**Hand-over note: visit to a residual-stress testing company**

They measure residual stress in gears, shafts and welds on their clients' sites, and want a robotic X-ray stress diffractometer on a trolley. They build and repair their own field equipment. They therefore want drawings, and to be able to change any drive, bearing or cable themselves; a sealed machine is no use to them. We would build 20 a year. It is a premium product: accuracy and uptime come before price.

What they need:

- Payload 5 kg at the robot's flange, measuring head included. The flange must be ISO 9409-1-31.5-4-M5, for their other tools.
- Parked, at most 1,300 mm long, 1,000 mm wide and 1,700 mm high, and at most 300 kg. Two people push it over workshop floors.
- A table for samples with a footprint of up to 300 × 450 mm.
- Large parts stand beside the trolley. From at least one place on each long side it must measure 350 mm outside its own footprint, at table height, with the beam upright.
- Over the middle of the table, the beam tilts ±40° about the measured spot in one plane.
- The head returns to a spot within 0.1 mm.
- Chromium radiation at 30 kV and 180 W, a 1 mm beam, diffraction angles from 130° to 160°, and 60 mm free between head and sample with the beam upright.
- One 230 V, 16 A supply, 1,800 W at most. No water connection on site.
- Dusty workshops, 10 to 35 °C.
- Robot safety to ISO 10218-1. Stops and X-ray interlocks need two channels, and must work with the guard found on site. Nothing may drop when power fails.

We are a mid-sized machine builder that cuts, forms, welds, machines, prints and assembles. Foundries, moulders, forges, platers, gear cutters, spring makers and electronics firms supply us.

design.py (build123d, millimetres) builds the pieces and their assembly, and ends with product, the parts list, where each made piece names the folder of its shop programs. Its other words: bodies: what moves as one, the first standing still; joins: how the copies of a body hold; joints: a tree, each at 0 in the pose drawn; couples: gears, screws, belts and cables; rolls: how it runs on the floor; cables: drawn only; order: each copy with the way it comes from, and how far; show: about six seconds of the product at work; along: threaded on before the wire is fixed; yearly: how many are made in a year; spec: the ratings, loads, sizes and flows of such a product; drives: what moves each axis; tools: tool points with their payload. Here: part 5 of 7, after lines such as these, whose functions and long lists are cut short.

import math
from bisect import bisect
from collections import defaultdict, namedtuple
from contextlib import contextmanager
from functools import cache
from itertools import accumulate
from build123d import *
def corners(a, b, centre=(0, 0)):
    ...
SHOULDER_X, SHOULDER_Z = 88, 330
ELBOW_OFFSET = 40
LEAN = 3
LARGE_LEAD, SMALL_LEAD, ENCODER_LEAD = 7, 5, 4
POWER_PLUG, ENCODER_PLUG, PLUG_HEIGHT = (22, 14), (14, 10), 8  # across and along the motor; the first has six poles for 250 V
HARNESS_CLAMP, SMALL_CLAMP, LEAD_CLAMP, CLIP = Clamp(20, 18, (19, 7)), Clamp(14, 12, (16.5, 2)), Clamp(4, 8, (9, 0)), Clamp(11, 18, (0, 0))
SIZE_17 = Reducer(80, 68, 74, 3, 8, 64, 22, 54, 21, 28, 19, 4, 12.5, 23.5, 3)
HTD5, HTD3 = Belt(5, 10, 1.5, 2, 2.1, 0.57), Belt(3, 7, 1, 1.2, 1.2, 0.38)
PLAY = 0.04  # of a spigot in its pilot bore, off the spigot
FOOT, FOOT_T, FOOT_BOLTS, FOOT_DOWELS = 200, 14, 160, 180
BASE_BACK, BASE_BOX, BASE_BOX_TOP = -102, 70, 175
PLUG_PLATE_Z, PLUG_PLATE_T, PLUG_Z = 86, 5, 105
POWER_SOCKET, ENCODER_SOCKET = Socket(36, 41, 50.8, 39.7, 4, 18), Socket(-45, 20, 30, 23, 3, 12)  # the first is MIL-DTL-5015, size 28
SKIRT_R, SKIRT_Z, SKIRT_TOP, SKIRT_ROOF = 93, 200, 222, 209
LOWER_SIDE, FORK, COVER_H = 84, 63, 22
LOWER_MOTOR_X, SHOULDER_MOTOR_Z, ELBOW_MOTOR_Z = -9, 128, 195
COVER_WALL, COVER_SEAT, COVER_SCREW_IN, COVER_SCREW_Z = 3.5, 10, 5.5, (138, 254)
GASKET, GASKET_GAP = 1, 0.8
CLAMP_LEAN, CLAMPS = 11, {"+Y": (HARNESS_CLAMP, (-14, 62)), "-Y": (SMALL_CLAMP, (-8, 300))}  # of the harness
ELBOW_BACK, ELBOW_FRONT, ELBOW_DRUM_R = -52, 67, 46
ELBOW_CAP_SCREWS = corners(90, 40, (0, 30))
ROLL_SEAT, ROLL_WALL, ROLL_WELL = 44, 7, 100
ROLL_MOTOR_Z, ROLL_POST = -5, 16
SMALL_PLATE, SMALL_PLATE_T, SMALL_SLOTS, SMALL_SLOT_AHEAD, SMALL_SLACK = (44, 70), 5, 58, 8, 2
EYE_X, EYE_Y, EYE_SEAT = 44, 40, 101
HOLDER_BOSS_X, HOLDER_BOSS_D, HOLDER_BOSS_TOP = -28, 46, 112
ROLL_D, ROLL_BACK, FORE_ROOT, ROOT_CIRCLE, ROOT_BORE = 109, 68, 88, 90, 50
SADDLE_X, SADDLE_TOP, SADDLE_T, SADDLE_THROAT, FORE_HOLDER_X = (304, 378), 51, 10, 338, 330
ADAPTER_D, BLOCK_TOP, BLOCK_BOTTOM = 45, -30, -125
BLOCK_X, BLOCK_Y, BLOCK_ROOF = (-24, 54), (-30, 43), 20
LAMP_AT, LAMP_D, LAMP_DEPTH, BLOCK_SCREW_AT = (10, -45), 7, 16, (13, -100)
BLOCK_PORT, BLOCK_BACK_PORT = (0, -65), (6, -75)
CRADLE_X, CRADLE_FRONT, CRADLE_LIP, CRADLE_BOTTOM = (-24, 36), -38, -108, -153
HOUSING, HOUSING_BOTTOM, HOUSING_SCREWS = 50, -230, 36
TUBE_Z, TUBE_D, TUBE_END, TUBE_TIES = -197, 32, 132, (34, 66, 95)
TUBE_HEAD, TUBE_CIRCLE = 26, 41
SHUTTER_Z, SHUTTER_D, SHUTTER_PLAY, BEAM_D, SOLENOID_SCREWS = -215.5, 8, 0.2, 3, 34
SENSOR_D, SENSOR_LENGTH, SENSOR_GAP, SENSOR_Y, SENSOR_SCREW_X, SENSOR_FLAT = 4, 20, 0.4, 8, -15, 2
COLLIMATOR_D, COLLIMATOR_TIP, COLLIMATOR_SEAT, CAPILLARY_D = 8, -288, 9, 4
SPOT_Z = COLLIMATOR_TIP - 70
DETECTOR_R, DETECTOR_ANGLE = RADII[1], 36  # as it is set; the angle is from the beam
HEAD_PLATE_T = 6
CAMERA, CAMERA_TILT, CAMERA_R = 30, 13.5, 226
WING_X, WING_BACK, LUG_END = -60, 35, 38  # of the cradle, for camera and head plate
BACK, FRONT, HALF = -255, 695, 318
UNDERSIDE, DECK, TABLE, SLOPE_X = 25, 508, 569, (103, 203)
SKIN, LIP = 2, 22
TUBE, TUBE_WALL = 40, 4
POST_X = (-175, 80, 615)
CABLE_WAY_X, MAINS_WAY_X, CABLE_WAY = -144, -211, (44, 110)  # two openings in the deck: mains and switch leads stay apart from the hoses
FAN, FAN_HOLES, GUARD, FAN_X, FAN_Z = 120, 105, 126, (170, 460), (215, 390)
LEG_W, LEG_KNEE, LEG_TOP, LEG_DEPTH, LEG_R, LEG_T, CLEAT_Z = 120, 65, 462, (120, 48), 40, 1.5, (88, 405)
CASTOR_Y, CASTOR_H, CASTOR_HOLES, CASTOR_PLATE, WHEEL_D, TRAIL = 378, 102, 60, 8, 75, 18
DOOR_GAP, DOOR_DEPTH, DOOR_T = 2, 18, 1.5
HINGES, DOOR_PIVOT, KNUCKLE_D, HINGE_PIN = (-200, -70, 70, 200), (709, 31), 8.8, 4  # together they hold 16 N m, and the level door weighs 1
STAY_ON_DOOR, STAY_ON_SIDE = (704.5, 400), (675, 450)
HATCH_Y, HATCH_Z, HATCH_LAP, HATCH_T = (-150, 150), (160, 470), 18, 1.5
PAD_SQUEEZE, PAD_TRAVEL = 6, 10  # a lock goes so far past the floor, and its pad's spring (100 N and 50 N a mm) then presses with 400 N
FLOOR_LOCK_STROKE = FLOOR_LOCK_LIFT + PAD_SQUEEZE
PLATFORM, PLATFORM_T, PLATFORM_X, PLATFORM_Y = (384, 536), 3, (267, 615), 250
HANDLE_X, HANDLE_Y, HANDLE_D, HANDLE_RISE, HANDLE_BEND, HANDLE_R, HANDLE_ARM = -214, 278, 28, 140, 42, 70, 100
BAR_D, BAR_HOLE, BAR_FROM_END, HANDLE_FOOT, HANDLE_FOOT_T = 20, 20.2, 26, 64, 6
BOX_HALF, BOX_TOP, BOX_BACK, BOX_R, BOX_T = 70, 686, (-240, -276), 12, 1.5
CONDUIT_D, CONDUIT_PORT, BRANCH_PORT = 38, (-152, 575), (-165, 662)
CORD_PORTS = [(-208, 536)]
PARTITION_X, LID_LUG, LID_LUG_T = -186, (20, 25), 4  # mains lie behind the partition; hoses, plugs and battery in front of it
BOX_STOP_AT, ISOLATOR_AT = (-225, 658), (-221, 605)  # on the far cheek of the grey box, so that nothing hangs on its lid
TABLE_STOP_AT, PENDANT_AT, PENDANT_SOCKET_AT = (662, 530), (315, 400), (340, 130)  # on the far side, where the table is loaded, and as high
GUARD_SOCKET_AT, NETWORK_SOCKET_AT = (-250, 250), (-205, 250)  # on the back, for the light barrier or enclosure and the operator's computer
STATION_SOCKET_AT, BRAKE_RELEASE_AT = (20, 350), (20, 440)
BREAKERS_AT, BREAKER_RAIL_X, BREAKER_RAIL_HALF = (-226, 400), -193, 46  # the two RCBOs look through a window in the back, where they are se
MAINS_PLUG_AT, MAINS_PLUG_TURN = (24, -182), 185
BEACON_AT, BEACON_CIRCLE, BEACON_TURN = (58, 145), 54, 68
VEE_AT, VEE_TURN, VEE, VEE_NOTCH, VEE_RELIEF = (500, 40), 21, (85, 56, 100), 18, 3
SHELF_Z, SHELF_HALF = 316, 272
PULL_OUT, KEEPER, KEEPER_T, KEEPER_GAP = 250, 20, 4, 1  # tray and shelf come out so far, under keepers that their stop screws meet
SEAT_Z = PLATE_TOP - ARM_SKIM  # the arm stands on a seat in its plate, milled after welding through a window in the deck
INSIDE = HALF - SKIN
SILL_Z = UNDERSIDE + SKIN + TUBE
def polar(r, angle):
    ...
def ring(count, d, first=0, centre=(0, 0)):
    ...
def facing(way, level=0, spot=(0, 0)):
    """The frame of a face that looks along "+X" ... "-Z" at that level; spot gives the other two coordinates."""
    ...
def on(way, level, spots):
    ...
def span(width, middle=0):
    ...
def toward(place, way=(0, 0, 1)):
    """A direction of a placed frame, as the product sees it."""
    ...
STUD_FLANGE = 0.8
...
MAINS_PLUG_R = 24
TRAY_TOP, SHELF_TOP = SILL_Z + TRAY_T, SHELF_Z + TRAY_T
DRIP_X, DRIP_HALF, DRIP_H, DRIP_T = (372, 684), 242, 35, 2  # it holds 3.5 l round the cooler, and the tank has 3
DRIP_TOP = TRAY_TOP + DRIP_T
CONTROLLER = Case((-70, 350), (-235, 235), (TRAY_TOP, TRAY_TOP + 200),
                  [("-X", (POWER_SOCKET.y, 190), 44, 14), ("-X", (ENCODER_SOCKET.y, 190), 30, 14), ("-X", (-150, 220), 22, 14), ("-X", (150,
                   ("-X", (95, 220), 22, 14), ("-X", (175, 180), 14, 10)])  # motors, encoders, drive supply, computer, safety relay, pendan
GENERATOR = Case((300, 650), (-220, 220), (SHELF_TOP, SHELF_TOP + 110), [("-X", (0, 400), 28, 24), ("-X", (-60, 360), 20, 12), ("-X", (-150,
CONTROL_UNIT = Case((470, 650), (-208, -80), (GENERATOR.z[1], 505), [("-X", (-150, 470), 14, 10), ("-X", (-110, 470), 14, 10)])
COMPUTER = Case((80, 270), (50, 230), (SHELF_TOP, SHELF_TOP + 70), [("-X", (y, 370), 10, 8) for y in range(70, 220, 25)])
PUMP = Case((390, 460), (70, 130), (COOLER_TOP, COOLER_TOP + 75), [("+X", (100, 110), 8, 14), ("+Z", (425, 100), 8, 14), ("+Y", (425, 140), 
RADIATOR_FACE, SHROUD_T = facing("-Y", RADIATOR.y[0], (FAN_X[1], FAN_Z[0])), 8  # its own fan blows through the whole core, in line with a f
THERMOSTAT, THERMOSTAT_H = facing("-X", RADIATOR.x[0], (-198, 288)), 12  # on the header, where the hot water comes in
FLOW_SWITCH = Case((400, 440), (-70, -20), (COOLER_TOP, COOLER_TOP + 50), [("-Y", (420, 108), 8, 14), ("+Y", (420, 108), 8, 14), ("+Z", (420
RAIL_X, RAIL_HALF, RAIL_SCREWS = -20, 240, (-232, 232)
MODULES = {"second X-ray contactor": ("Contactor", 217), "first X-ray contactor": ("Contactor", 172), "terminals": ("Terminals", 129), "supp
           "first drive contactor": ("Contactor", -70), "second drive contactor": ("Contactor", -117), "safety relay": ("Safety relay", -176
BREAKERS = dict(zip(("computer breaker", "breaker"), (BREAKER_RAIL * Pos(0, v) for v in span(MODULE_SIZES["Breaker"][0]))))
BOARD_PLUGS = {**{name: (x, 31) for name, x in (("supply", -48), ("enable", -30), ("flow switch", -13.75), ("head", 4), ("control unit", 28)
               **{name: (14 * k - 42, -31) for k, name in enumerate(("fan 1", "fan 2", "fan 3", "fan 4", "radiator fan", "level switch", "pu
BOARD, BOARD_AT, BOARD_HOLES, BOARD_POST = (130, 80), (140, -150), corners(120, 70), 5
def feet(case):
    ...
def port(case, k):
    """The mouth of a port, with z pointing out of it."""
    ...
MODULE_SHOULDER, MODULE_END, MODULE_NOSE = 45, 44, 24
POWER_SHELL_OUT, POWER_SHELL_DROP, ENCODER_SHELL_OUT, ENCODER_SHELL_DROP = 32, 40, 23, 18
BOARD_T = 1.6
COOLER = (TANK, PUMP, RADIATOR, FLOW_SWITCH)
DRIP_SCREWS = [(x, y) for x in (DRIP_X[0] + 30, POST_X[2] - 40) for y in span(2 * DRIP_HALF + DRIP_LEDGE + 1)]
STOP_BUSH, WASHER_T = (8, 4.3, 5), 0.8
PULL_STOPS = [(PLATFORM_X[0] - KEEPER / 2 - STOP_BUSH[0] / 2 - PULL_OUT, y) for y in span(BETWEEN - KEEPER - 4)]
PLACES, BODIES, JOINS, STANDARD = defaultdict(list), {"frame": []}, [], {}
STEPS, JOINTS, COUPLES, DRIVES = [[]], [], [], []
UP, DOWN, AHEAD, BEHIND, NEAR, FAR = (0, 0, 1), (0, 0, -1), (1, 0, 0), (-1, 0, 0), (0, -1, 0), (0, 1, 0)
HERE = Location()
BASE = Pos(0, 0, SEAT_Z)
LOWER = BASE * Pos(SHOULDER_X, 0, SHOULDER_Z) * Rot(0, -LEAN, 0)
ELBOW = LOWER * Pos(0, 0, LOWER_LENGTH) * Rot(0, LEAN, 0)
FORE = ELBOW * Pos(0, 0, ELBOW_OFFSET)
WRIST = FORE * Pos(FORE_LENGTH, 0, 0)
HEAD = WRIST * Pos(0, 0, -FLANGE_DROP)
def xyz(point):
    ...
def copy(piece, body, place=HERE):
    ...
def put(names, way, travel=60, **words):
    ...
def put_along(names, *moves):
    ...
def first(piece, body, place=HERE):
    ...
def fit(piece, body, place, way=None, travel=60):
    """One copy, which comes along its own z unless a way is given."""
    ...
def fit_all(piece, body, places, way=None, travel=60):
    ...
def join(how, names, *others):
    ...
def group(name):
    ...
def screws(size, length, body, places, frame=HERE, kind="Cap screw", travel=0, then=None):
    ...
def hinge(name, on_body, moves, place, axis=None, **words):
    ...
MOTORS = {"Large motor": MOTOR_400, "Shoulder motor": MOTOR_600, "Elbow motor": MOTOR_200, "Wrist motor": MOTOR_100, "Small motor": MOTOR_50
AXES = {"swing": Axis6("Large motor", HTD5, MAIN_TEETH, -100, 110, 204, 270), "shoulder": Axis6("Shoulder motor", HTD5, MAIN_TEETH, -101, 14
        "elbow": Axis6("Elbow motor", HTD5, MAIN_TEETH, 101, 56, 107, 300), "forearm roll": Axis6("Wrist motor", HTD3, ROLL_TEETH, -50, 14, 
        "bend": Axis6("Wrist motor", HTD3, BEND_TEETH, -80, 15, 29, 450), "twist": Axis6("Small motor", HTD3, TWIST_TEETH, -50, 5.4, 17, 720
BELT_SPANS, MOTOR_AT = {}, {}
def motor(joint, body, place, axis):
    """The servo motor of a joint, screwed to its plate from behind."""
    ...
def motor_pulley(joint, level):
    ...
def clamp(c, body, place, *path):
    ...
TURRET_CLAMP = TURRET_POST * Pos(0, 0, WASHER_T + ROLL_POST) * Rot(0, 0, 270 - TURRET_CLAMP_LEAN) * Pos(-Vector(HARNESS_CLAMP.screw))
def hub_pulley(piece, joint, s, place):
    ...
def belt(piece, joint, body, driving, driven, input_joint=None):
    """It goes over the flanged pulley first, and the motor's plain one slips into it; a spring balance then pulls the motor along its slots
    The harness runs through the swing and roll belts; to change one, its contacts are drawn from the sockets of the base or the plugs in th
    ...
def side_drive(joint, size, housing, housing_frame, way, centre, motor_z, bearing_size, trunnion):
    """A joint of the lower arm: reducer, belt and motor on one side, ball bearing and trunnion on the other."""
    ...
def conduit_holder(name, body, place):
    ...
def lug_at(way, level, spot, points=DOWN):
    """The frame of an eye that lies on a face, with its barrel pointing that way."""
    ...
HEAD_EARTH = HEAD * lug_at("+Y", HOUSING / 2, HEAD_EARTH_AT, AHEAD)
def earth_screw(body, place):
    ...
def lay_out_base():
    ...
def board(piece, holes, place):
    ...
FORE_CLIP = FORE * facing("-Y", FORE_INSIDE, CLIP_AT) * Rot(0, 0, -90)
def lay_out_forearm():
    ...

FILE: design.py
def lay_out_arm():
    lay_out_base()
    fit("Lower arm", "lower arm", LOWER, UP, 160)
    side_drive("shoulder", "Size 25", "turret", BASE * Pos(SHOULDER_X, 0, SHOULDER_Z), "-Y", (0, 0), SHOULDER_MOTOR_Z, 6814, "Shoulder trunnion")
    fit("Elbow housing", "elbow", ELBOW, UP, 130)
    side_drive("elbow", "Size 20", "elbow", ELBOW, "+Y", ELBOW_AT, ELBOW_MOTOR_Z, 6811, "Elbow trunnion")
    with group("forearm"):
        lay_out_forearm()
    put(["@forearm"], AHEAD, 80)
    s = SIZE_17
    screws(s.screw, 14, "elbow", on("-X", ROLL_INNER, output_bolts(s)), FORE)
    driven = hub_pulley("Size 17 pulley", "forearm roll", s, FORE * facing("-X", ROLL_SEAT - s.back))
    level = ROLL_INNER - ROLL_POST - SMALL_PLATE_T
    seat = ELBOW * facing("+X", level, (0, ROLL_MOTOR_Z)) * Rot(0, 0, 90)
    fit_all(f"Stand-off M4x{ROLL_POST}", "elbow", [ELBOW * place for place in on("-X", ROLL_INNER, ROLL_POSTS)], travel=120)
    with group("roll drive"):
        first("Small motor plate", "elbow", seat)
        motor("forearm roll", "elbow", seat, AHEAD)
        driving = motor_pulley("forearm roll", ROLL_SEAT - s.back - pulley_width(HTD3) - level)
    put_along(["@roll drive"], (-30, 0, 0), (0, 0, 10), (-90, 0, 0))
    screws(4, 10, "elbow", on("-X", level, ROLL_POSTS), ELBOW)
    belt("Roll belt", "forearm roll", "elbow", driving, driven)
    clamp(SMALL_CLAMP, "elbow", ELBOW * ELBOW_CLAMP)
    cap = fit("Elbow cap", "elbow", ELBOW, BEHIND)
    join("snap", fit("Blanking plug", "elbow", ELBOW * CAP_PLUG, travel=20), cap)
    screws(4, 10, "elbow", on("-X", ELBOW_BACK - ELBOW_CAP_SEAT, ELBOW_CAP_SCREWS), ELBOW)
    fit_all("Eye bolt", "elbow", [ELBOW * Pos(x, y, EYE_SEAT) for x, y in EYES], travel=20)
    conduit_holder("elbow holder", "elbow", ELBOW * Pos(HOLDER_BOSS_X, 0, HOLDER_BOSS_TOP))
    for cover, way, sign in (("Near cover", "-Y", -1), ("Far cover", "+Y", 1)):
        clamp(CLAMPS[way][0], "lower arm", LOWER * clamp_place(way))
        fit("Lower arm gasket", "lower arm", LOWER * facing("-Y", sign * LOWER_SIDE + GASKET * (sign > 0)), (0, sign, 0), 40)
        fit(cover, "lower arm", LOWER * facing(way, sign * (LOWER_SIDE + GASKET_GAP)) * Rot(0, 0, 180 * (sign > 0)), travel=40)
        screws(4, 16, "lower arm", on(way, sign * (LOWER_SIDE + GASKET_GAP + COVER_SEAT), [screw[:2] for screw in cover_screws()]), LOWER)


TUBE_AT = HEAD * facing("+X", 0, (0, TUBE_Z))
OPTICS_AT = HEAD * OPTICS
CARRIAGE_AT, CAMERA_AT, LASER_AT = OPTICS_AT * aimed(DETECTOR_ANGLE), HEAD * aimed(-CAMERA_TILT), OPTICS_AT * LASER_FRAME
SHUTTER_AT = HEAD * facing("+Y", 0, (0, SHUTTER_Z))
FORE_HOLDER = FORE * Pos(FORE_HOLDER_X, 0, SADDLE_TOP + SADDLE_T + HOLDER_H)
CUFF = FORE_HOLDER * Pos(105, 0, -42) * Rot(0, 135, 0)


SENSOR_AT = HEAD * facing("-X", (SHUTTER_PLAY - SHUTTER_D) / 2 - SENSOR_GAP, (SENSOR_Y, SHUTTER_Z))
LAMP = HEAD * facing("-Y", BLOCK_Y[0], LAMP_AT)


def dowels(size, into, places, frame=HEAD):
    join("press", fit_all(f"Dowel {size}", "flange", [frame * place for place in places], travel=20), into)


def lay_out_head():
    """It is built, aligned and tried for leakage on the bench."""
    cradle = first("Cradle", "flange", HEAD)
    dowels("4x12", cradle, on("+Y", PLATE_FRONT - DOWEL_IN, BRACKET_DOWELS), OPTICS_AT)
    dowels("4x12", cradle, on("+Z", BLOCK_BOTTOM - DOWEL_IN, BLOCK_DOWEL))
    with group("tube housing"):
        dowels("3x10", first("Tube housing", "flange", HEAD), on("+Z", CRADLE_BOTTOM - DOWEL_IN + 1, HOUSING_DOWELS))
        earth_screw("flange", HEAD_EARTH)
        fit("Shutter sensor", "flange", SENSOR_AT, travel=30)
        screws(3, 12, "flange", on("-Z", SHUTTER_Z + (PLAY - SENSOR_D) / 2 - 12, [(SENSOR_SCREW_X, SENSOR_Y)]), HEAD, "Set screw")
    put(["@tube housing"], DOWN, 20)
    screws(4, 25, "flange", on("+Z", BLOCK_BOTTOM - 12, corners(HOUSING_SCREWS, HOUSING_SCREWS)), HEAD)
    fit("Junction", "flange", floor := HEAD * Pos(0, 0, BLOCK_BOTTOM), travel=30)
    screws(3, 8, "flange", on("+Z", 3, JUNCTION_BOLTS), floor)
    with group("head block"):
        head_block = first("Head block", "flange", HEAD)
        dowels("4x12", head_block, on("+Z", BLOCK_TOP - DOWEL_IN, ADAPTER_DOWEL))
        for piece, place in (("Grommet", HEAD * facing("+X", BLOCK_X[1], BLOCK_PORT)), ("Grommet", HEAD * facing("+Y", HEAD_BACK, BLOCK_BACK_PORT)), ("Shutter lamp", LAMP)):
            join("press", fit(piece, "flange", place, travel=20), head_block)
        clamp(LEAD_CLAMP, "flange", HEAD * HEAD_CLAMP)
    put(["@head block"], UP, 40)
    screws(4, 30, "flange", on("-Z", CRADLE_BOTTOM + 6, CRADLE_BOLTS), HEAD, travel=110)
    screws(4, 12, "flange", on("-Y", CRADLE_FRONT + 4, LIP_BOLTS), HEAD)
    screws(4, 6, "flange", on("-Y", BLOCK_Y[0], [BLOCK_SCREW_AT]), HEAD, "Button screw")
    tube = fit("X-ray tube", "flange", TUBE_AT)
    screws(3, 8, "flange", on("+Z", HOUSING / 2 + TUBE_RIM, ring(3, TUBE_CIRCLE, 30)), TUBE_AT)
    ties = [copy("Cable tie", "flange", TUBE_AT * Pos(0, 0, x)) for x in TUBE_TIES]
    STEPS[-1].append({"put": ties, "in_place": "tied"})
    join("tie", ties, tube)
    fit("Cable grip", "flange", TUBE_AT * Pos(0, 0, TUBE_END), travel=30)
    join("clamp", fit_all("Hose clip", "flange", [TUBE_AT * Pos(*pipe, TUBE_END + HV_GRIP + 2) * Rot(0, 0, angle) for pipe, angle in zip(TUBE_PIPES, PIPE_ANGLES)], travel=20), tube)
    with group("collimator"):
        join("glue", first("Collimator", "flange", HEAD), fit("Capillary", "flange", HEAD, DOWN, 70))
    put(["@collimator"], DOWN, 20)
    screws(3, 20, "flange", on("-Y", PLAY / 2 - COLLIMATOR_D / 2 - 20, [(0, COLLIMATOR_SCREW_Z)]), HEAD, "Set screw")
    back = SHUTTER_AT * Pos(0, 0, HOUSING / 2)
    with group("shutter"):
        STEPS[-1].append({"put": (solenoid := [copy("Solenoid case", "flange", back), copy("Solenoid rotor", "shutter", back)])})
        join("glue", solenoid[1], fit("Shutter", "shutter", SHUTTER_AT, NEAR, 20))
        fit(f"Dowel {CROSS_PIN}x6", "shutter", back * facing("+X", -3, (0, -CROSS_PIN_IN)), travel=20)
    put(["@shutter"], FAR, 50)
    screws(3, 8, "flange", on("+Z", 2, ring(2, SOLENOID_SCREWS)), back)
    DRIVES.append({"joint": "shutter", "by": solenoid, "rated": 0.03, "peak": 0.06, "speed": 900})

    put([copy("Camera", "flange", CAMERA_AT), copy("Camera lens", "flange", CAMERA_AT)], BEHIND, 50)
    screws(3, 25, "flange", on("+Y", WING_BACK, CAMERA_BOLTS), HEAD)
    ahead, behind = toward(OPTICS_AT, NEAR), toward(OPTICS_AT, FAR)
    with group("optics"):
        dowels("3x10", first("Detector arc", "flange", OPTICS_AT), on("+Y", ARC_FRONT, ARC_DOWELS), OPTICS_AT)
        fit("Head plate", "flange", OPTICS_AT, behind, 20)
        screws(3, 12, "flange", on("+Y", PLATE_BACK, ARC_BOLTS), OPTICS_AT)
        with group("detector"):
            carriage = first("Carriage", "detector", CARRIAGE_AT)
            join("press", carriage, fit("Dowel 5x12", "detector", CARRIAGE_AT * facing("+Y", ARC_FRONT - HEAD_PLATE_T, CARRIAGE_PINS[0]), travel=20))
            put([detector := copy("Detector", "detector", CARRIAGE_AT), copy("Detector plug", "detector", CARRIAGE_AT)], ahead, 20)
            join("glue", detector, fit("Filter foil", "detector", CARRIAGE_AT, -toward(CARRIAGE_AT), 20))
            screws(3, 12, "detector", on("+Y", ARC_FRONT - 0.2, detector_bolts(DETECTOR_R)), CARRIAGE_AT, "Countersunk screw")
        put(["@detector"], ahead, 30)
        fit("Clamp knob", "detector", CARRIAGE_AT * facing("+Y", PLATE_FRONT, CARRIAGE_PINS[1]), travel=20)
        fit("Laser bracket", "flange", OPTICS_AT, behind, 20)
        screws(3, 8, "flange", on("+Y", PLATE_BACK + LASER_PLATE_T, LASER_BOLTS), OPTICS_AT)
        fit("Laser", "flange", LASER_AT, toward(OPTICS_AT, BEHIND), 20)
        screws(3, 8, "flange", on("+X", LASER[0] / 2 + LASER_PLATE_T, LASER_SCREW_AT), LASER_AT)
    put(["@optics"], behind, 120)
    screws(4, 14, "flange", on("+Y", PLATE_BACK, BRACKET_BOLTS), OPTICS_AT)


def mount_head():
    fit("Dowel 5x14", "flange", HEAD * Pos(*TOOL_DOWEL_AT[0], -6.8), DOWN, 20)
    fit("Adapter", "flange", HEAD, DOWN, 20)
    screws(5, 16, "flange", on("-Z", -ADAPTER_GRIP, TOOL_BOLTS), HEAD, travel=60)
    with group("head"):
        lay_out_head()
    put(["@head"], DOWN, 30)
    for place in cross_screws(-CROSS_SCREW_HEAD, CROSS_SCREW_HEAD):
        screws(5, 20, "flange", [place], HEAD, travel=50)
    fit("Conduit cuff", "forearm holder", CUFF, travel=20)


PENDANT = Pos(PENDANT_AT[0], HALF, PENDANT_AT[1])

def lay_out_cabinet():
    floor = first("Floor sheet", "frame")
    join("press", fit_all("Clinch nut", "frame", on("+Z", UNDERSIDE + SKIN, HINGE_SCREWS)), floor)
    sides = (-RAIL_Y, RAIL_Y)
    sills = fit_all("Sill", "frame", on("+X", (BACK + FRONT) / 2, [(y, SILL_Z - TUBE / 2) for y in sides]), UP)
    ties = fit_all("Cross tube", "frame", on("+Y", 0, [(x, SILL_Z - TUBE / 2) for x in POST_X[:2]]), UP)
    ties.append(fit("Tray tube", "frame", facing("+Y", 0, (POST_X[2], SILL_Z - TUBE / 2)), UP))
    join("weld", sills, floor, *ties)
    deck_posts, table_posts = [], []
    for sill, y, turn in zip(sills, sides, (0, 180)):
        deck_posts.append(fit_all("Deck post", "frame", [Pos(x, y, SILL_Z + LENGTHS["Deck post"] / 2) for x in POST_X[:2]]))
        table_posts.append(fit_all("Table post", "frame", [Pos(x, y, SILL_Z + LENGTHS["Table post"] / 2) for x in PLATFORM_X]))
        side = lambda x, z: Pos(x, 0, z) * Rot(0, 0, turn) * Pos(0, -BETWEEN / 2)
        runner = fit("Runner", "frame", side(sum(RUNNER_X) / 2, SHELF_Z) * facing("-X"), (0, -y, 0))
        join("weld", deck_posts[-1] + table_posts[-1], sill, runner)
        join("weld", fit("Tray runner", "frame", side(sum(TRAY_RUNNER_X) / 2, SILL_Z) * facing("-X"), (0, -y, 0)), sill)
        join("weld", fit_all("Keeper", "frame", [side(PLATFORM_X[0], z + KEEPER_GAP) for z in (TRAY_TOP, SHELF_TOP)], (0, -y, 0)), table_posts[-1][0])
    plate = fit("Arm plate", "frame", HERE)
    join("weld", deck_posts[0] + deck_posts[1], plate)
    bearers = fit_all("Table tube", "frame", on("+Y", 0, [(x, TABLE_TUBE_Z) for x in PLATFORM_X]), UP)
    for k, bearer in enumerate(bearers):
        join("weld", [posts[k] for posts in table_posts], bearer)
    backing = fit_all("Castor plate", "frame", [place * Rot(0, 0, 90) for place in on("+X", BACK + SKIN, FLOOR_LOCKS.values())], BEHIND)
    for name, sill in zip(backing, sills):
        join("weld", name, floor, sill)
    join("weld", back := fit("Back sheet", "frame", HERE, BEHIND), floor, top := fit("Top sheet", "frame", HERE), *backing)
    join("press", fit_all("Clinch nut", "frame", on("+X", BACK + SKIN, HATCH_SCREWS), travel=10), back)
    join("weld", [plate, *bearers], top)
    for k, (piece, sign) in enumerate((("Fan side", -1), ("Vent side", 1))):
        join("weld", side := fit(piece, "frame", HERE, (0, sign, 0)), floor, top, "Back sheet-1")
        for x, post in zip(LEG_X, (deck_posts[k][0], table_posts[k][1])):
            outrigger = fit("Outrigger", "frame", facing("+Y", sign * (INSIDE + LENGTHS["Outrigger"] / 2), (x, OUTRIGGER_Z)), (0, sign, 0))
            join("weld", outrigger, post, fit("Castor plate", "frame", Pos(x, sign * CASTOR_Y, CASTOR_H), DOWN))
            join("weld", fit_all("Leg cleat", "frame", [leg_frame(x, sign) * Pos(0, 0, z) for z in CLEAT_Z], (0, sign, 0), 130), side)
    join("press", fit_all("Clinch nut", "frame", [STATION_PLACE * place for place in on("-Z", -SKIN, STATION_SCREWS)], travel=10), side)
    join("weld", fit_all("Pendant hook", "frame", [PENDANT * Pos(0, 0, -HOOK_H / 2) * Rot(0, turn, 0) for turn in (0, 180)], FAR), side)


def leg_frame(x, sign):
    return Pos(x, sign * HALF) * Rot(0, 0, 90 - 90 * sign)


WHEELS = []


def lay_out_legs():
    for side, sign in (("near", -1), ("far", 1)):
        for end, x in zip(("rear", "front"), LEG_X):
            place, wheel = Pos(x, sign * CASTOR_Y), f"{side} {end} wheel"
            axle = place * facing("+Y", 0, (-TRAIL * (end == "rear"), WHEEL_D / 2))
            if end == "rear":
                fork = f"{side} swivel"
                put([copy("Swivel plate", "frame", place), copy("Swivel fork", fork, place), tyre := copy("Swivel wheel", wheel, axle)], DOWN, 30)
                hinge(fork, "frame", fork, place * Pos(0, 0, CASTOR_H - 12))
            else:
                fork = "frame"
                put([copy("Fixed castor", "frame", place), tyre := copy("Fixed wheel", wheel, axle)], DOWN, 30)
            screws(6, 12, "frame", on("-Z", CASTOR_H - 4, corners(CASTOR_HOLES, CASTOR_HOLES)), place)
            hinge(wheel, fork, wheel, axle)
            WHEELS.append([wheel, tyre])
            leg = leg_frame(x, sign)
            with group(f"{side} {end} leg cover"):
                wrap = first("Leg wrap", "frame", leg)
                for level, way in ((LEG_W / 2 - LEG_T, AHEAD), (-LEG_W / 2, BEHIND)):
                    join("weld", wrap, fit("Leg cheek", "frame", leg * Pos(level, 0), toward(leg, way), 20))
            put([f"@{side} {end} leg cover"], (0, sign, 0), 140)
            for way, level in (("+X", LEG_W / 2), ("-X", -LEG_W / 2)):
                screws(4, 6, "frame", on(way, level, [(CLEAT_SCREW_Y, z) for z in CLEAT_Z]), leg, "Button screw")
    for name, spot in FLOOR_LOCKS.items():
        pair, pad = [copy("Floor lock body", "frame", place := Pos(BACK, spot[0])), copy("Floor lock foot", name, place)], f"{name} pad"
        put([*pair, copy("Floor lock pad", pad, place)], BEHIND)
        screws(6, 14, "frame", on("-X", BACK - LOCK_PLATE_T, corners(CASTOR_HOLES, CASTOR_HOLES, spot)))
        guide = {"type": "slide", "at": [BACK - LOCK_OUT, spot[0], LOCK_GUIDE[0]]}
        JOINTS.append({"name": name, "on": "frame", "moves": name, **guide, "axis": DOWN, "range": [0, FLOOR_LOCK_STROKE], "after": {pad: PAD_SQUEEZE}, "holds_by": pair})
        JOINTS.append({"name": pad, "on": name, "moves": pad, **guide, "axis": UP, "range": [0, PAD_TRAVEL], "holds_by": "load"})


SWITCH_BLOCKS = {"Isolator": (56, 56), "Stop button": (32, 44), "Brake release": (32, 44)}  # square and depth; the isolator has a sealed case
BOX_SWITCHES = {"Stop button": facing("+Y", BOX_HALF, BOX_STOP_AT), "Isolator": facing("+Y", BOX_HALF, ISOLATOR_AT)}
TABLE_STOP, BRAKE_RELEASE = on("+Y", HALF, [TABLE_STOP_AT, BRAKE_RELEASE_AT])
PANEL_SOCKETS = {"Guard socket": facing("-X", BACK, GUARD_SOCKET_AT), "Network socket": facing("-X", BACK, NETWORK_SOCKET_AT), "Pendant socket": facing("+Y", HALF, PENDANT_SOCKET_AT),
                 "Station socket": facing("+Y", HALF, STATION_SOCKET_AT)}
RAIL_AT = Pos(RAIL_X, 0, SHELF_TOP)
EARTHS = {"cabinet": lug_at("+X", BACK + SKIN, (195, 270), UP), "for the hatch": lug_at("+X", BACK + SKIN, (195, 220)), "hatch": lug_at("+X", BACK, (110, 220)),
          "for the door": lug_at("-Y", INSIDE, (660, 130), UP), "door": lug_at("-X", DOOR_INNER, (255, 110), UP), "box": lug_at("-Y", BOX_INSIDE, (-232, 555), AHEAD)}
STAYS = [(lug_at(way, sign * INSIDE, STAY_ON_SIDE), lug_at(way, sign * (HALF - DOOR_T), STAY_ON_DOOR)) for way, sign in (("+Y", -1), ("-Y", 1))]


def screw_down(level, spots):
    """The washers keep the tips inside the tray, which slides."""
    fit_all("Washer M4", "frame", on("+Z", level, spots), travel=220)
    screws(4, 6, "frame", on("+Z", level + WASHER_T, spots), travel=220)


def cased(piece, case):
    fit(piece, "frame", HERE, travel=20)
    screw_down(case.z[0] + 2, feet(case))


def panel_switch(switch, place, thickness, *moves):
    fit(f"{switch} knob", "frame", place, travel=30)
    put_along([copy(f"{switch} block", "frame", place * Pos(0, 0, SKIN - thickness))], *moves or [toward(place) * -20])


def pull_stops(level):
    """They go in once the tray or shelf is behind its keepers."""
    put_along([copy("Spacer 8x5", "frame", place) for place in on("+Z", level, PULL_STOPS)], (0, 0, 15))
    screws(4, 8, "frame", on("+Z", level + STOP_BUSH[2], PULL_STOPS))


def earth_point(name, sheet, body="frame"):
    join("weld", fit("Earth stud", body, EARTHS[name], travel=20), sheet)
    for piece, level in (("Lock washer", 0), ("Earth lug", LOCK_WASHER_T), ("Nut M5", LOCK_WASHER_T + LUG_T)):
        fit(piece, body, EARTHS[name] * Pos(0, 0, STUD_FLANGE + level), travel=20)


def stay_point(place, sheet, body="frame"):
    join("weld", fit("Stay stud", body, place, travel=20), sheet)
    for piece, level in (("Stay eye", 0), ("Nut M5", LUG_T)):  # a lock nut, left so free that the eye swings
        fit(piece, body, place * Pos(0, 0, STUD_FLANGE + level), travel=20)


def lay_out_fittings():
    for place in on("-Y", -INSIDE, FANS):
        put_along([copy("Fan", "frame", place)], (0, 160, 0), (FRONT, 0, 0))
        base = fit("Guard base", "frame", outside := place * Pos(0, 0, SKIN), travel=20)
        screws(4, 12, "frame", on("+Z", GUARD_BASE_T, corners(FAN_HOLES, FAN_HOLES)), outside)
        fit("Filter mat", "frame", outside * Pos(0, 0, GUARD_BASE_T), travel=20)
        join("snap", fit("Fan guard", "frame", outside, travel=20), base)
    panel_switch("Stop button", TABLE_STOP, SKIN)
    panel_switch("Brake release", BRAKE_RELEASE, SKIN, (0, -160, 0), (FRONT - BACK, 0, 0))
    with group("breakers"):
        bracket = first("Breaker bracket", "frame")
        nuts = on("+X", BACK + 2 * SKIN, BREAKER_SCREWS) + [BREAKER_RAIL * facing("-Z", -SKIN, (0, v)) for v in BREAKER_RAIL_SCREWS]
        join("press", fit_all("Clinch nut", "frame", nuts, travel=10), bracket)
        with group("breaker rail"):
            rail = first("Breaker rail", "frame", BREAKER_RAIL)
            for place in BREAKERS.values():
                join("clamp", fit("Breaker", "frame", place, UP, 2 * BREAKER_RAIL_HALF), rail)
        put(["@breaker rail"], BEHIND, 80)
        screws(4, 6, "frame", on("+Z", 1, [(0, v) for v in BREAKER_RAIL_SCREWS]), BREAKER_RAIL, travel=80)
    put_along(["@breakers"], (20, 0, 0), (0, 160, 0), (FRONT - BACK, 0, 0))
    screws(4, 8, "frame", on("-X", BACK, BREAKER_SCREWS), kind="Button screw")
    for piece, place in PANEL_SOCKETS.items():
        fit(piece, "frame", place, travel=30)
        put_along([copy("Panel nut", "frame", place * facing("-Z", -SKIN))], toward(place) * -160, (FRONT - BACK, 0, 0))
    for name, sheet in (("cabinet", "Back sheet-1"), ("for the hatch", "Back sheet-1"), ("for the door", "Vent side-1")):
        earth_point(name, sheet)
    for (place, _), sheet in zip(STAYS, ("Fan side-1", "Vent side-1")):
        stay_point(place, sheet)
    join("glue", fit_all("Edge liner", "frame", [Pos(x, 0) for x in (CABLE_WAY_X, MAINS_WAY_X)], travel=30), "Arm plate-1")
    with group("drip tray"):
        join("weld", trough := first("Drip tray", "frame"), fit("Cooler plate", "frame", HERE, travel=50))
        join("weld", fit_all("Drip tray end", "frame", [Pos(0, y) for y in (-DRIP_HALF - DRIP_T, DRIP_HALF)], travel=50), trough)
    with group("tray"):
        first("Tray", "frame")
        cased("Controller", CONTROLLER)
        put(["@drip tray"], UP, 30)
        screw_down(DRIP_TOP, DRIP_SCREWS)
        for piece, case in zip(("Tank", "Pump", "Radiator", "Flow switch"), COOLER):
            cased(piece, case)
        fit("Thermostat", "frame", THERMOSTAT, travel=20)
        fit("Radiator shroud", "frame", RADIATOR_FACE, travel=20)
        fit("Radiator fan", "frame", RADIATOR_FACE * Pos(0, 0, SHROUD_T + FAN_T), travel=20)
        screws(4, 20, "frame", on("+Z", SHROUD_T + FAN_FLANGE, corners(FAN_HOLES, FAN_HOLES)), RADIATOR_FACE, travel=60)
    put(["@tray"], AHEAD, FRONT + 200)
    screws(4, 8, "frame", on("+Z", TRAY_TOP, TRAY_SCREWS))
    pull_stops(TRAY_TOP)
    with group("shelf"):
        first("Shelf", "frame")
        cased("Generator", GENERATOR)
        put([copy("Control unit", "frame"), copy("Display", "frame")], UP, 20)
        screws(4, 8, "frame", on("+Z", CONTROL_UNIT.z[0] + 2, feet(CONTROL_UNIT)))
        cased("Computer", COMPUTER)
        rail = fit("DIN rail", "frame", RAIL_AT, travel=20)
        screws(4, 6, "frame", on("+Z", 1, [(0, y) for y in RAIL_SCREWS]), RAIL_AT)
        for piece, y in MODULES.values():
            join("clamp", fit(piece, "frame", RAIL_AT * Pos(0, y), NEAR, 2 * RAIL_HALF), rail)
        board("Interlock board", BOARD_HOLES, Pos(*BOARD_AT, SHELF_TOP))
    put(["@shelf"], AHEAD, FRONT + 200)
    screws(4, 8, "frame", on("+Z", SHELF_TOP, SHELF_SCREWS), travel=30, then=(FRONT, 0, 0))
    pull_stops(SHELF_TOP)
    with group("hatch"):
        earth_point("hatch", first("Hatch", "frame"))
    put(["@hatch"], BEHIND)
    screws(4, 6, "frame", on("-X", BACK - HATCH_T, HATCH_SCREWS), kind="Button screw")

    with group("door"):
        door = first("Door", "door")
        join("weld", door, *fit_all("Weld stud", "door", on("-X", DOOR_INNER, DOOR_STUDS), travel=30))
        earth_point("door", door, "door")
        for _, place in STAYS:
            stay_point(place, door, "door")
        for y in HINGES:
            put([copy("Hinge frame leaf", "frame", Pos(0, y)), copy("Hinge door leaf", "door", Pos(0, y))], BEHIND, 40)
        fit_all("Nut M4", "door", on("-X", DOOR_PIVOT[0] + 1, DOOR_STUDS), travel=40)
        for name, place in zip(("near lock", "far lock"), on("+X", DOOR_FACE, LOCKS)):
            put(pair := [copy("Lock body", "door", place), copy("Lock plug", name, place)], AHEAD, 40)
            fit("Lock nut", "door", place * facing("-Z", -DOOR_T), travel=40)
            fit("Lock cam", name, place, BEHIND, 20)
            screws(4, 8, name, [facing("-Z", -LOCK_GRIP - 3)], place)
            hinge(name, "door", name, place, range=[0, 90], holds_by=pair)
    put_along(["@door"], (0, 0, -14), (80, 0, 0))
    screws(4, 8, "frame", on("-Z", UNDERSIDE - 2, HINGE_SCREWS), kind="Button screw")
    hinge("door", "frame", "door", facing("+Y", 0, DOOR_PIVOT), range=[0, 90], after={"near lock": 90, "far lock": 90}, holds_by=["Hinge frame leaf-1", "Hinge door leaf-1"])


GLANDS = {"Branch gland": (32, BRANCH_D + 0.5, 4, None, [BRANCH_PORT]), "Cord gland": (16, 9.2, 20, 22, CORD_PORTS)}
MAINS_PLUG = Pos(*MAINS_PLUG_AT, DECK + MAINS_PLUG_R + 3) * Rot(0, 0, MAINS_PLUG_TURN) * facing("-Y")
BEACON = Pos(*BEACON_AT, DECK)
VEE_BLOCK = Pos(*VEE_AT, TABLE + PLATFORM_T) * Rot(0, 0, VEE_TURN)
GEAR_OVER_BLOCK = 64.95  # two tooth tips lie on the flanks of the notch


def lay_out_deck():
    with group("grey box"):
        partition = first("Box partition", "frame")
        for k, (piece, way) in enumerate((("Near box cheek", NEAR), ("Far box cheek", FAR))):
            join("weld", cheek := fit(piece, "frame", HERE, way, 20), partition)
            for pair in LID_SCREWS:
                join("weld", fit("Lid lug", "frame", pair[k] * Pos(0, 0, -BOX_T - LID_LUG_T), travel=20), cheek)
        earth_point("box", cheek)
        join("press", fit_all("Clinch nut", "frame", [CONDUIT_GLAND * place for place in on("-Z", -BOX_T, CONDUIT_BOLTS)], travel=10), "Near box cheek-1")
        fit("Conduit gland", "frame", CONDUIT_GLAND, travel=20)
        screws(4, 8, "frame", on("+Z", CONDUIT_FLANGE_T, CONDUIT_BOLTS), CONDUIT_GLAND, "Button screw")
        for switch, place in BOX_SWITCHES.items():
            panel_switch(switch, place, BOX_T)
        for piece, (*_, spots) in GLANDS.items():
            fit_all(piece, "frame", on("-Y", -BOX_HALF, spots), travel=20)
            fit_all(f"{piece} nut", "frame", on("+Y", BOX_T - BOX_HALF, spots), travel=20)
    put(["@grey box"], UP, 200)
    screws(4, 10, "frame", on("+Z", DECK + BOX_T, BOX_SCREWS))
    fit("Box wrap", "frame", HERE, BEHIND, 200)
    for pair in LID_SCREWS:
        screws(4, 6, "frame", pair, kind="Button screw")
    with group("handle"):
        bar = first("Handle bar", "frame", Pos(HANDLE_X, 0, DECK) * HANDLE_END * facing("+Y", 0, (0, -BAR_FROM_END)))
        for piece, sign in (("Near handle post", -1), ("Far handle post", 1)):
            post = fit(piece, "frame", place := Pos(HANDLE_X, sign * HANDLE_Y, DECK), (0, sign, 0), 40)
            join("weld", post, bar, fit("Handle foot", "frame", place, DOWN, 20))
            join("press", post, fit("Tube plug", "frame", place * HANDLE_END, travel=20))
    put(["@handle"], UP)
    screws(6, 16, "frame", on("+Z", DECK + HANDLE_FOOT_T, HANDLE_SCREWS), kind="Button screw")
    fit("Beacon foot", "frame", BEACON, travel=30)
    screws(4, 16, "frame", on("+Z", DECK + BEACON_SEAT, BEACON_SCREWS))
    put([copy("Beacon base", "frame", BEACON), copy("Beacon lens", "frame", BEACON * Pos(0, 0, 71)), copy("Beacon cap", "frame", BEACON * Pos(0, 0, 125))], UP, 30)
    join("rests", fit("Mains plug", "frame", MAINS_PLUG, UP), "Top sheet-1")
    put([pendant := copy("Pendant", "frame", PENDANT), copy("Pendant stop", "frame", PENDANT * facing("+Y", PENDANT_T, (56, 114)))], UP, 220)
    join("rests", pendant, "Pendant hook-1", "Pendant hook-2")
    put([copy("Station", "frame", STATION_PLACE), *(copy(piece, "frame", STATION_PLACE * hole) for piece, hole in zip(STATION_KNOBS, STATION_HOLES))], FAR)
    screws(4, 10, "frame", on("+Z", STATION_EAR, STATION_SCREWS), STATION_PLACE)
    platform = fit("Platform", "frame", HERE, travel=20)
    screws(4, 10, "frame", on("+Z", TABLE + PLATFORM_T, PLATFORM_SCREWS), kind="Countersunk screw")
    join("rests", block_name := fit("Vee block", "frame", VEE_BLOCK, travel=20), platform)
    put_along([gear := copy("Sample gear", "frame", VEE_BLOCK * facing("-Y", 0, (0, VEE[2] + GEAR_OVER_BLOCK)) * Rot(0, 0, -90))], (0, 0, 30), (400, 0, 0))
    join("rests", gear, block_name)


lay_out_cabinet()
lay_out_legs()
lay_out_fittings()
with group("arm"):
    lay_out_arm()
fit_all("Dowel 6x16", "frame", [BASE * Pos(*spot, -8) for spot in FOOT_DOWEL_AT], travel=20)
put(["@arm"], UP)
for y in span(FOOT_BOLTS):
    screws(10, 30, "frame", on("+Z", FOOT_T - SPOT_FACE, [(x, y) for x in span(FOOT_BOLTS)]), BASE, then=(0, 4 * y, 0))
mount_head()
lay_out_deck()

# The ranges are the arm's own; only the swing has a hard stop besides. With head and conduit on, the controller's limits stop the elbow at 140 and the bend at -170, short of the holders,
# and the twist at 180 either way, which is half of what the head's leads allow; its interference zones keep the arm off the trolley, the head off the arm,
# and the forearm off the lower arm: the elbow folds to -68 with the forearm unrolled, and else to -60. A range can't say this
hinge("swing", "frame", "turret", BASE * Pos(0, 0, SKIRT_Z), range=[-170, 170])
hinge("shoulder", "turret", "lower arm", LOWER, FAR, range=[-65 + LEAN, 150 + LEAN])
hinge("elbow", "lower arm", "elbow", ELBOW, NEAR, range=[-73 + LEAN, 190 + LEAN])
hinge("forearm roll", "elbow", "forearm", FORE * Pos(ROLL_BACK, 0), AHEAD, range=[-190, 190])
hinge("bend", "forearm", "wrist", WRIST, FAR, range=[-125 - 90, 125 - 90])
hinge("twist", "wrist", "flange", HEAD, UP, range=[-360, 360])
hinge("shutter", "flange", "shutter", SHUTTER_AT, range=[0, 90])
hinge("two theta", "flange", "detector", OPTICS_AT * facing("+Y", ARC_FRONT, (0, SPOT_Z)), range=[angle - DETECTOR_ANGLE for angle in DETECTOR_TRAVEL], holds_by=["Clamp knob-1", "Detector arc-1"])


def in_tree_order(joints, reached=("frame",)):
    ready = [joint for joint in joints if joint["on"] in reached]
    return ready and ready + in_tree_order([joint for joint in joints if joint not in ready], [joint["moves"] for joint in ready])


def copies(piece, shape):
    return [place * shape for place in PLACES[piece]]


# ================================================================ cables and hoses
CABLES = []  # the leads to tray and shelf each have a loop for the pull-out, which is left off
RUBBER, MAINS_GREY, EARTH_GREEN, HOSE_BLUE, LEAD_RED = "black rubber", "#b9bcc2 plastic", "#5aa62a plastic", "#8fc6d2 plastic", "#c0281e plastic"


def spots(body, frame, *points):
    """Points of a cable's way on one body; three more numbers give its direction there."""
    return [(body, (frame * Pos(*p[:3])).position, toward(frame, p[3:]).normalized() if p[3:] else None) for p in points]


def leaving(body, place):
    return [(body, place.position, toward(place))]


def entering(body, place):
    return [(body, place.position, -toward(place))]


def faired(way):
    """Gives each point that has no direction that of the arc through its neighbours."""
    def heading(k):
        before, after = way[k][1] - way[max(k - 1, 0)][1], way[min(k + 1, len(way) - 1)][1] - way[k][1]
        return (before * after.dot(after) + after * before.dot(before) if before.length and after.length else before + after).normalized()
    return [(body, point, along or heading(k)) for k, (body, point, along) in enumerate(way)]


def cornered(d, *corners_):
    """A way in the cabinet: straight runs, with bends of 3.5 diameters."""
    points = [Vector(p) for p in corners_]
    runs = [(b - a).normalized() for a, b in zip(points, points[1:])]
    way = [("frame", points[0], runs[0])]
    for corner, before, after in zip(points[1:], runs, runs[1:]):
        reach = 3.5 * d * math.tan(math.radians(before.get_angle(after)) / 2)
        way += [("frame", corner - before * reach, before), ("frame", corner + after * reach, after)]
    return way + [("frame", points[-1], runs[-1])]


def beside(way, u, v, across=FAR):
    """The same way, moved aside within its bundle."""
    moved, across = [], Vector(across)
    for body, point, along in faired(way):
        across = (across - along * across.dot(along)).normalized()
        moved.append((body, point + across * u + along.cross(across) * v, along))
    return moved


def cable(d, finish, *ways):
    way = faired([spot for part in ways for spot in part])
    way = [spot for spot, before in zip(way, [None, *way]) if not before or (spot[1] - before[1]).length > 0.5]
    CABLES.append({"d": d, "finish": finish, "through": [[body, xyz(point), xyz(along)] for body, point, along in way]})


def wire(d, *corners_, finish=RUBBER):
    cable(d, finish, cornered(d, *corners_))


# ---- in the arm: a power and brake lead and an encoder lead for each motor, through the middle of each joint; a clamp on each side of a joint takes the twist off the plugs
def strapped(body, place, c, way=1):
    return spots(body, place, (0, 0, c.high, 0, way, 0))


def backward(way):
    return [(body, point, -along) for body, point, along in way[::-1]]


TRUNK = faired(strapped("frame", BASE * BASE_CLAMP, HARNESS_CLAMP, -1) + spots("frame", BASE, (0, 0, 126, *UP), (0, 0, 200, *UP))
               + spots("turret", BASE, (0, 0, 222, *UP), (23, 0, 258)) + strapped("turret", TURRET_CLAMP, HARNESS_CLAMP) + spots("turret", BASE, (87, 22, 330))
               + spots("lower arm", LOWER, (0, 53, 0, *FAR), (-5, 84, 20)) + strapped("lower arm", LOWER * clamp_place("+Y"), HARNESS_CLAMP)
               + spots("lower arm", LOWER, (-24, 68, 93), (-25, 35, 87), (-27, -18, 81), (-49, -56, 127), (-49, -56, 169), (-31, -62, 203), (-18, -85, 238))
               + strapped("lower arm", LOWER * clamp_place("-Y"), SMALL_CLAMP) + spots("lower arm", LOWER, (-9, -90, 365), (0, -57, 406, *FAR))
               + spots("elbow", ELBOW, (-26, -29, 2), (-53, -27, 6)) + strapped("elbow", ELBOW * ELBOW_CLAMP, SMALL_CLAMP)
               + spots("elbow", ELBOW, (-47, -16, 55), (16, 0, ELBOW_OFFSET, *AHEAD))
               + spots("forearm", FORE, (FORE_ROOT + 8, 0, 0, *AHEAD)) + strapped("forearm", FORE_CLIP, CLIP))
# Where each pair of leads lies in the bundle, as radius and angle, up to a point of its way; the bundle closes up as leads leave it.
LANES = {"shoulder": {10: ((6.5, 35), (8, 282))}, "elbow": {10: ((6.5, 325), (8, 250))}, "forearm roll": {12: ((7.5, 180), (8, 214)), 23: ((4.5, 215), (5, 273))},
         "bend": {12: ((0.5, 180), (8, 78)), 23: ((4.5, 332), (5, 40)), 27: ((3, 260), (3.5, 350))},
         "twist": {12: ((7.5, 141), (8, 107)), 23: ((4.5, 147), (5, 89)), 27: ((3, 147), (3.5, 60))}}
INNER_X = BASE_BACK - PLUG_PLATE_T + SOCKET_IN
TO_SOCKETS = (spots("frame", BASE, (-6, 27, 27), (-29, 66, 59), (-36, 59, 86), (INNER_X, 45, PLUG_Z, *BEHIND)),
              spots("frame", BASE, (-18, -21, 28), (-31, -59, 52), (-46, -49, 104), (INNER_X, ENCODER_SOCKET.y, PLUG_Z, *BEHIND)))
TO_PLUGS = {"swing": (spots("frame", BASE, (INNER_X, 40, 91, *AHEAD), (-60, 42, 86), (-35, 33, 75)),
                      spots("frame", BASE, (INNER_X, ENCODER_SOCKET.y, PLUG_Z, *AHEAD), (-58, -40, 90), (-34, -36, 44))),
            "shoulder": (spots("lower arm", LOWER, (-35, 69, 87), (-48, 42, 86), (-46, 17, 92)), spots("lower arm", LOWER, (-25, 80, 93))),
            "elbow": (spots("lower arm", LOWER, (-31, 79, 91), (-40, 42, 106), (-48, 27, 150)), spots("lower arm", LOWER, (-21, 74, 95), (-30, 14, 97), (-46, -22, 130))),
            "forearm roll": (spots("elbow", ELBOW, (-44, -6, 54)), spots("elbow", ELBOW, (-65, -14, 70), (-61, 11, 54))),
            "bend": (spots("forearm", FORE, (245, 13, 33)), spots("forearm", FORE, (244, 15, 39), (255, 19, 12))),
            "twist": (spots("forearm", FORE, (260, 5, 34)), spots("forearm", FORE, (250, -3, 35), (272, -5, 15)))}
PLUG_SIDES = {"swing": ("+Y", "-Y"), "shoulder": ("+Y", "+Y"), "elbow": ("-Y", "-Y"), "forearm roll": ("+X", "+X"), "bend": ("+Y", "+Z"), "twist": ("+Y", "+Z")}  # of the motor


def motor_plug(joint, k):
    """The mouth of the power plug (k = 0) or the encoder plug (k = 1)."""
    m, way = MOTORS[AXES[joint].motor], PLUG_SIDES[joint][k]
    half = dict(zip("XYZ", (PLUG_HEIGHT, *(POWER_PLUG, ENCODER_PLUG)[k])))[way[1]] / 2
    return MOTOR_AT[joint] * Pos((m.square + PLUG_HEIGHT) / 2, 0, motor_plugs(m)[k]) * facing(way) * Pos(0, 0, half)


for joint, spec in AXES.items():
    for k, d in enumerate((MOTORS[spec.motor].lead, ENCODER_LEAD)):
        way, start = [], 0
        for end, lanes in LANES.get(joint, {}).items():
            u, v = polar(*lanes[k])
            way, start = (way or backward(beside(backward(TRUNK[:1]) + TO_SOCKETS[k], u, -v))) + beside(TRUNK, u, v)[start:end], end
        cable(d, RUBBER, way, TO_PLUGS[joint][k], entering(TO_PLUGS[joint][k][0][0], motor_plug(joint, k)))
OUTER_X, SOCKET_Z = BASE_BACK - PLUG_PLATE_T, SEAT_Z + PLUG_Z
y = POWER_SOCKET.y

cable(POWER_SOCKET.cable, RUBBER, cornered(POWER_SOCKET.cable, port(CONTROLLER, 0).position, (-152, y, 190), (-152, y, 300))[:-1],
      spots("frame", HERE, (OUTER_X - POWER_SHELL_OUT, y, 470, *UP), (OUTER_X - POWER_SHELL_OUT, y, SOCKET_Z - POWER_SHELL_DROP, *UP)))
y = ENCODER_SOCKET.y
cable(ENCODER_SOCKET.cable, RUBBER, cornered(ENCODER_SOCKET.cable, port(CONTROLLER, 1).position, (-134, y, 190), (-134, y, 300))[:-1],
      spots("frame", HERE, (-132, y + 1, DECK, *UP), (OUTER_X - ENCODER_SHELL_OUT, y, SOCKET_Z - ENCODER_SHELL_DROP, *UP)))
# The cell feeds its board, and the board the motors' side of the encoder socket, so that the count is kept with the cable unplugged.
# A new cell goes on the board's second plug before the old one is taken off.
BACKUP = BASE * facing("-X", OUTER_X, BATTERY_BOARD_AT) * Pos(0, 0, BOARD_POST + BOARD_T)
CELL = BASE * Pos(OUTER_X - 9.5, *BATTERY_AT)
cable(2, LEAD_RED, leaving("frame", CELL * Pos(0, 0, 27)), spots("frame", BASE, (-128, -2, 148)), entering("frame", BACKUP * Pos(BATTERY_PLUGS["battery"]) * Pos(1.25, 0)))
cable(2, RUBBER, leaving("frame", CELL * facing("-Z", -27)), spots("frame", BASE, (-118, 3, 58), (-119, 13, 73), (-120, 6, 120), (-132, -4, 152)),
      entering("frame", BACKUP * Pos(BATTERY_PLUGS["battery"]) * Pos(-1.25, 0)))
cable(BATTERY_LEAD, RUBBER, leaving("frame", BACKUP * Pos(BATTERY_PLUGS["encoders"])),
      spots("frame", BASE, (-130, -30, 148), (OUTER_X - 2, *BATTERY_LEAD_AT, *AHEAD), (INNER_X - 2, *BATTERY_LEAD_AT, *AHEAD), (-81, -45, 119), (INNER_X, -42, 107, *BEHIND)))

# ---- outside the arm: the conduit, and what it brings to the head
ELBOW_HOLDER = ELBOW * Pos(HOLDER_BOSS_X, 0, HOLDER_BOSS_TOP + HOLDER_H)
CONDUIT = faired(spots("frame", HERE, (CONDUIT_PORT[0], 8 - BOX_HALF, CONDUIT_PORT[1], *NEAR), (CONDUIT_PORT[0], -100, CONDUIT_PORT[1], *NEAR), (-163, -205, 548), (-112, -298, 532),
                       (-14, -312, 536), (38, -252, 574), (48, -172, 626))
                 + spots("turret", HERE, (42, -128, 720), (-6, -84, 824))
                 + spots("lower arm", HERE, (-43, -40, 939), (-58, -18, 1088))
                 + spots("elbow", HERE, (-72, 0, 1209), (-66, 0, 1310), (-30, 0, 1384))
                 + spots("elbow", ELBOW_HOLDER, (-14, 0, 0, *AHEAD), (24, 0, 0, *AHEAD), (110, 0, -8))
                 + spots("forearm", FORE_HOLDER, (-110, 0, -8), (-24, 0, 0, *AHEAD), (18, 0, 0, *AHEAD), (66, 0, -14))
                 + leaving("forearm", CUFF))
RIB_D, RIB_PITCH, CONDUIT_TWIST = 5, 13, 28


def ribs(way, d):
    """The spiral that stiffens a conduit."""
    runs = [Edge.make_spline([a[1], b[1]], [a[2], b[2]]) for a, b in zip(way, way[1:])]
    r, across, turns, coil = (d - RIB_D) / 2, Vector(AHEAD), 0, []
    for run, (before, *_), (after, *_) in zip(runs, way, way[1:]):
        count = round(4 * run.length / RIB_PITCH)
        for k in range(count):
            along, turns = run % (k / count), turns + 0.25
            across = (across - along * across.dot(along)).normalized()
            out = across.rotate(Axis((0, 0, 0), along), 360 * turns)
            coil.append((before if 2 * k < count else after, run @ (k / count) + out * r, (along.cross(out) * (2 * math.pi * r) + along * RIB_PITCH).normalized()))
    return coil


cable(CONDUIT_D - RIB_D, RUBBER, CONDUIT)
cable(RIB_D, RUBBER, ribs(CONDUIT[1:], CONDUIT_D))
cable(BRANCH_D, RUBBER, spots("frame", HERE, (BRANCH_PORT[0], 8 - BOX_HALF, BRANCH_PORT[1], *NEAR), (BRANCH_PORT[0], -88, BRANCH_PORT[1], *NEAR), (-128, -125, 655), (-124, -128, 620),
                             (-148, -140, 590)))


def band(d, width, finish, way, k):
    """Tape or a tie round a cable, at one point of its way."""
    body, point, along = faired(way)[k]
    cable(d, finish, [(body, point + along * s, along) for s in span(width)])


def in_conduit(u, v, way=CONDUIT):
    """A place in the bundle, which turns a little in the loop on the deck."""
    return [beside(way, *polar(math.hypot(u, v), math.degrees(math.atan2(v, u)) - CONDUIT_TWIST * min(max(k - 1, 0), 4)), AHEAD)[k] for k in range(len(way))]


def umbilical(d, finish, lane, spot, inside, outside, conduit=CONDUIT):
    """From a unit in the cabinet, round the room under the swing motor, up through the arm's plate at that spot, and along the conduit to the head.
    Each has a coupling behind the wrist, so that the head comes off whole; it is drawn as the lead."""
    _, y, z = inside[-1]
    cable(d, finish, cornered(d, *inside, (spot[0], y, z), (*spot, z), (*spot, DECK + LINER_PROUD)), in_conduit(*lane, conduit), outside)


def barrel(place, level=STUD_FLANGE + LOCK_WASHER_T):
    return place * facing("+X", LUG_LENGTH, (0, level + 2.6))


def terminal(module, side, dy=0, row=39):
    return RAIL_X + row * side, MODULES[module][1] + dy, SHELF_TOP + MODULE_SHOULDER


def signal(module, side, dy):
    return terminal(module, side, dy, 29)


def board_plug(name):
    return BOARD_AT[0] + BOARD_PLUGS[name][0], BOARD_AT[1] + BOARD_PLUGS[name][1], SHELF_TOP + BOARD_POST + BOARD_T


def at(case, k):
    return tuple(port(case, k).position)


def raised(point, z):
    return point[0], point[1], z


def shifted(point, x):
    return x, point[1], point[2]


HV_WAY = (spots("forearm", HERE, (609, 0, 1300), (709, 0, 1240)) + spots("flange", HERE, (782, 0, 1175), (815, 0, 1103), (793, 0, 1026), (725, 0, 984), (659, 0, 988))
          + entering("flange", TUBE_AT * Pos(0, 0, TUBE_END)))
HV_SLIP = {4: (1, 8, 8), 5: (28, 8, -12), 6: (40, 11, -5), 7: (30, 4, 2)}  # the stiff cable slips out between the conduit's turns, in the loop on the deck
umbilical(HV_CABLE, MAINS_GREY, (-10, 0), (-158, -18), [at(GENERATOR, 0), (225, 0, 400), (130, -112, 445)], HV_WAY,
          [(body, point + Vector(HV_SLIP.get(k, (0, 0, 0))), along) for k, (body, point, along) in enumerate(CONDUIT)])
band(14, 16, RUBBER, HV_WAY, 1)
# From the cuff on, the hoses lie in one sleeve: through the conduit and the grey box, down behind the controller and along the far side. A leak runs down it into the drip tray.
SLEEVE_WAY = cornered(16, (400, 200, 126), (400, 261, 128), (-178, 261, 150), (-178, 6, 300), (-143, 6, 440), (-143, 6, DECK)) + in_conduit(6.5, 0)
cable(19, RUBBER, SLEEVE_WAY)
HOSE_WAYS = [[at(FLOW_SWITCH, 1), (420, 30, 108), (381, 50, 120), (381, 135, 120)], [at(PUMP, 1), raised(at(PUMP, 1), 205), (400, 155, 205), (400, 160, 160)]]
# Past the cuff every hose and lead has slack for a whole turn of the flange either way.
HOSE_LOOP = spots("forearm", HERE, (560, -9, 1283), (618, -51, 1212)) + spots("flange", HERE, (702, -98, 1154), (747, -94, 1094), (709, -42, 1040))
for pipe, inside in zip(TUBE_PIPES, HOSE_WAYS):
    pair = backward(beside(backward(faired(SLEEVE_WAY + HOSE_LOOP)), pipe[0] / 2, 0))
    cable(8, HOSE_BLUE, cornered(8, *inside), pair, entering("flange", TUBE_AT * Pos(*pipe, TUBE_END + 12)))
band(19, 4, "white plastic", SLEEVE_WAY[-1:] + HOSE_LOOP, 1)
JUNCTION_TOP = BLOCK_BOTTOM + 24
umbilical(6, RUBBER, (-3, -12), (-147, -33), [board_plug("head"), raised(board_plug("head"), 462), (60, -88, 462)],
          spots("forearm", HERE, (524, -10, 1300), (552, 6, 1200)) + spots("flange", HERE, (594, 20, 1112), (611, 16, 1078), (587, 7, 1053), (560, 1, 1074), (556, 0, 1112))
          + spots("flange", HEAD, (BLOCK_X[1] + 6, *BLOCK_PORT, *BEHIND), (BLOCK_X[1] - 22, *BLOCK_PORT, *BEHIND), (6, 0, JUNCTION_TOP, *DOWN)))
umbilical(6, RUBBER, (-3, 12), (-159, 10), [at(COMPUTER, 1), shifted(at(COMPUTER, 1), 50), (50, 95, 464)],
          spots("forearm", HERE, (545, 16, 1295), (534, 30, 1200)) + spots("flange", HERE, (562, 36, 1100), (609, 42, 1052), (649, 48, 1040), (668, 58, 1066), (631, 80, 1086), (578, 110, 1058))
          + entering("detector", CARRIAGE_AT * Pos(0, DETECTOR_PLUG_Y, DETECTOR_PLUG_END)))
umbilical(3.5, RUBBER, (3.5, 13.5), (-152, 22), [at(COMPUTER, 2), shifted(at(COMPUTER, 2), 54), (54, 120, 474)],
          spots("forearm", HERE, (528, 30, 1296), (572, 26, 1190)) + spots("flange", HERE, (604, 34, 1080), (604, 50, 1046), (560, 64, 1076))
          + spots("flange", HEAD, (20, 62, -92), (-40, 40, -78)) + entering("flange", CAMERA_AT * Pos(5, 0, CAMERA_R + CAMERA / 2 + 18)))
umbilical(4, EARTH_GREEN, (-10, 9.5), (-161, -4), [terminal("terminals", -1, -9), raised(terminal("terminals", -1, -9), 450)],  # the tube's earth
          spots("forearm", HERE, (532, 40, 1316), (496, 104, 1240)) + spots("flange", HERE, (440, 170, 1160), (440, 150, 1112), (482, 92, 1138), (504, 60, 1124))
          + strapped("flange", HEAD * HEAD_CLAMP, LEAD_CLAMP) + spots("flange", HEAD, (51, 44, -166)) + entering("flange", barrel(HEAD_EARTH, LOCK_WASHER_T)))
x, y = LEAD_HOLE[0], LEAD_HOLE[1] + 1.3
cable(2.5, RUBBER, spots("flange", HEAD, (x + 4, 14, BLOCK_BOTTOM + 19, *FAR), (x, y, BLOCK_BOTTOM, *DOWN), (x, y, CRADLE_BOTTOM - 5, *DOWN), (-20, 31, -185), (-33, 22, -208)),
      entering("flange", SENSOR_AT * Pos(0, 0, SENSOR_LENGTH)))
cable(2.5, RUBBER, spots("flange", HEAD, (12, -2, JUNCTION_TOP, *UP), (*LAMP_WIRE, BLOCK_TOP - BLOCK_ROOF - 4, *UP)), entering("flange", LAMP * facing("-Z", -LAMP_LENGTH)))
for dx, finish in ((-1.1, RUBBER), (1.1, LEAD_RED)):
    x, y = LEAD_HOLE[0] + dx, LEAD_HOLE[1] - 1
    cable(2, finish, spots("flange", HEAD, (x, 14, BLOCK_BOTTOM + 15, *FAR), (x, y, BLOCK_BOTTOM, *DOWN), (x, y, CRADLE_BOTTOM - 5, *DOWN), (x, y + 4, SHUTTER_Z + SOLENOID_D / 2, *DOWN)))
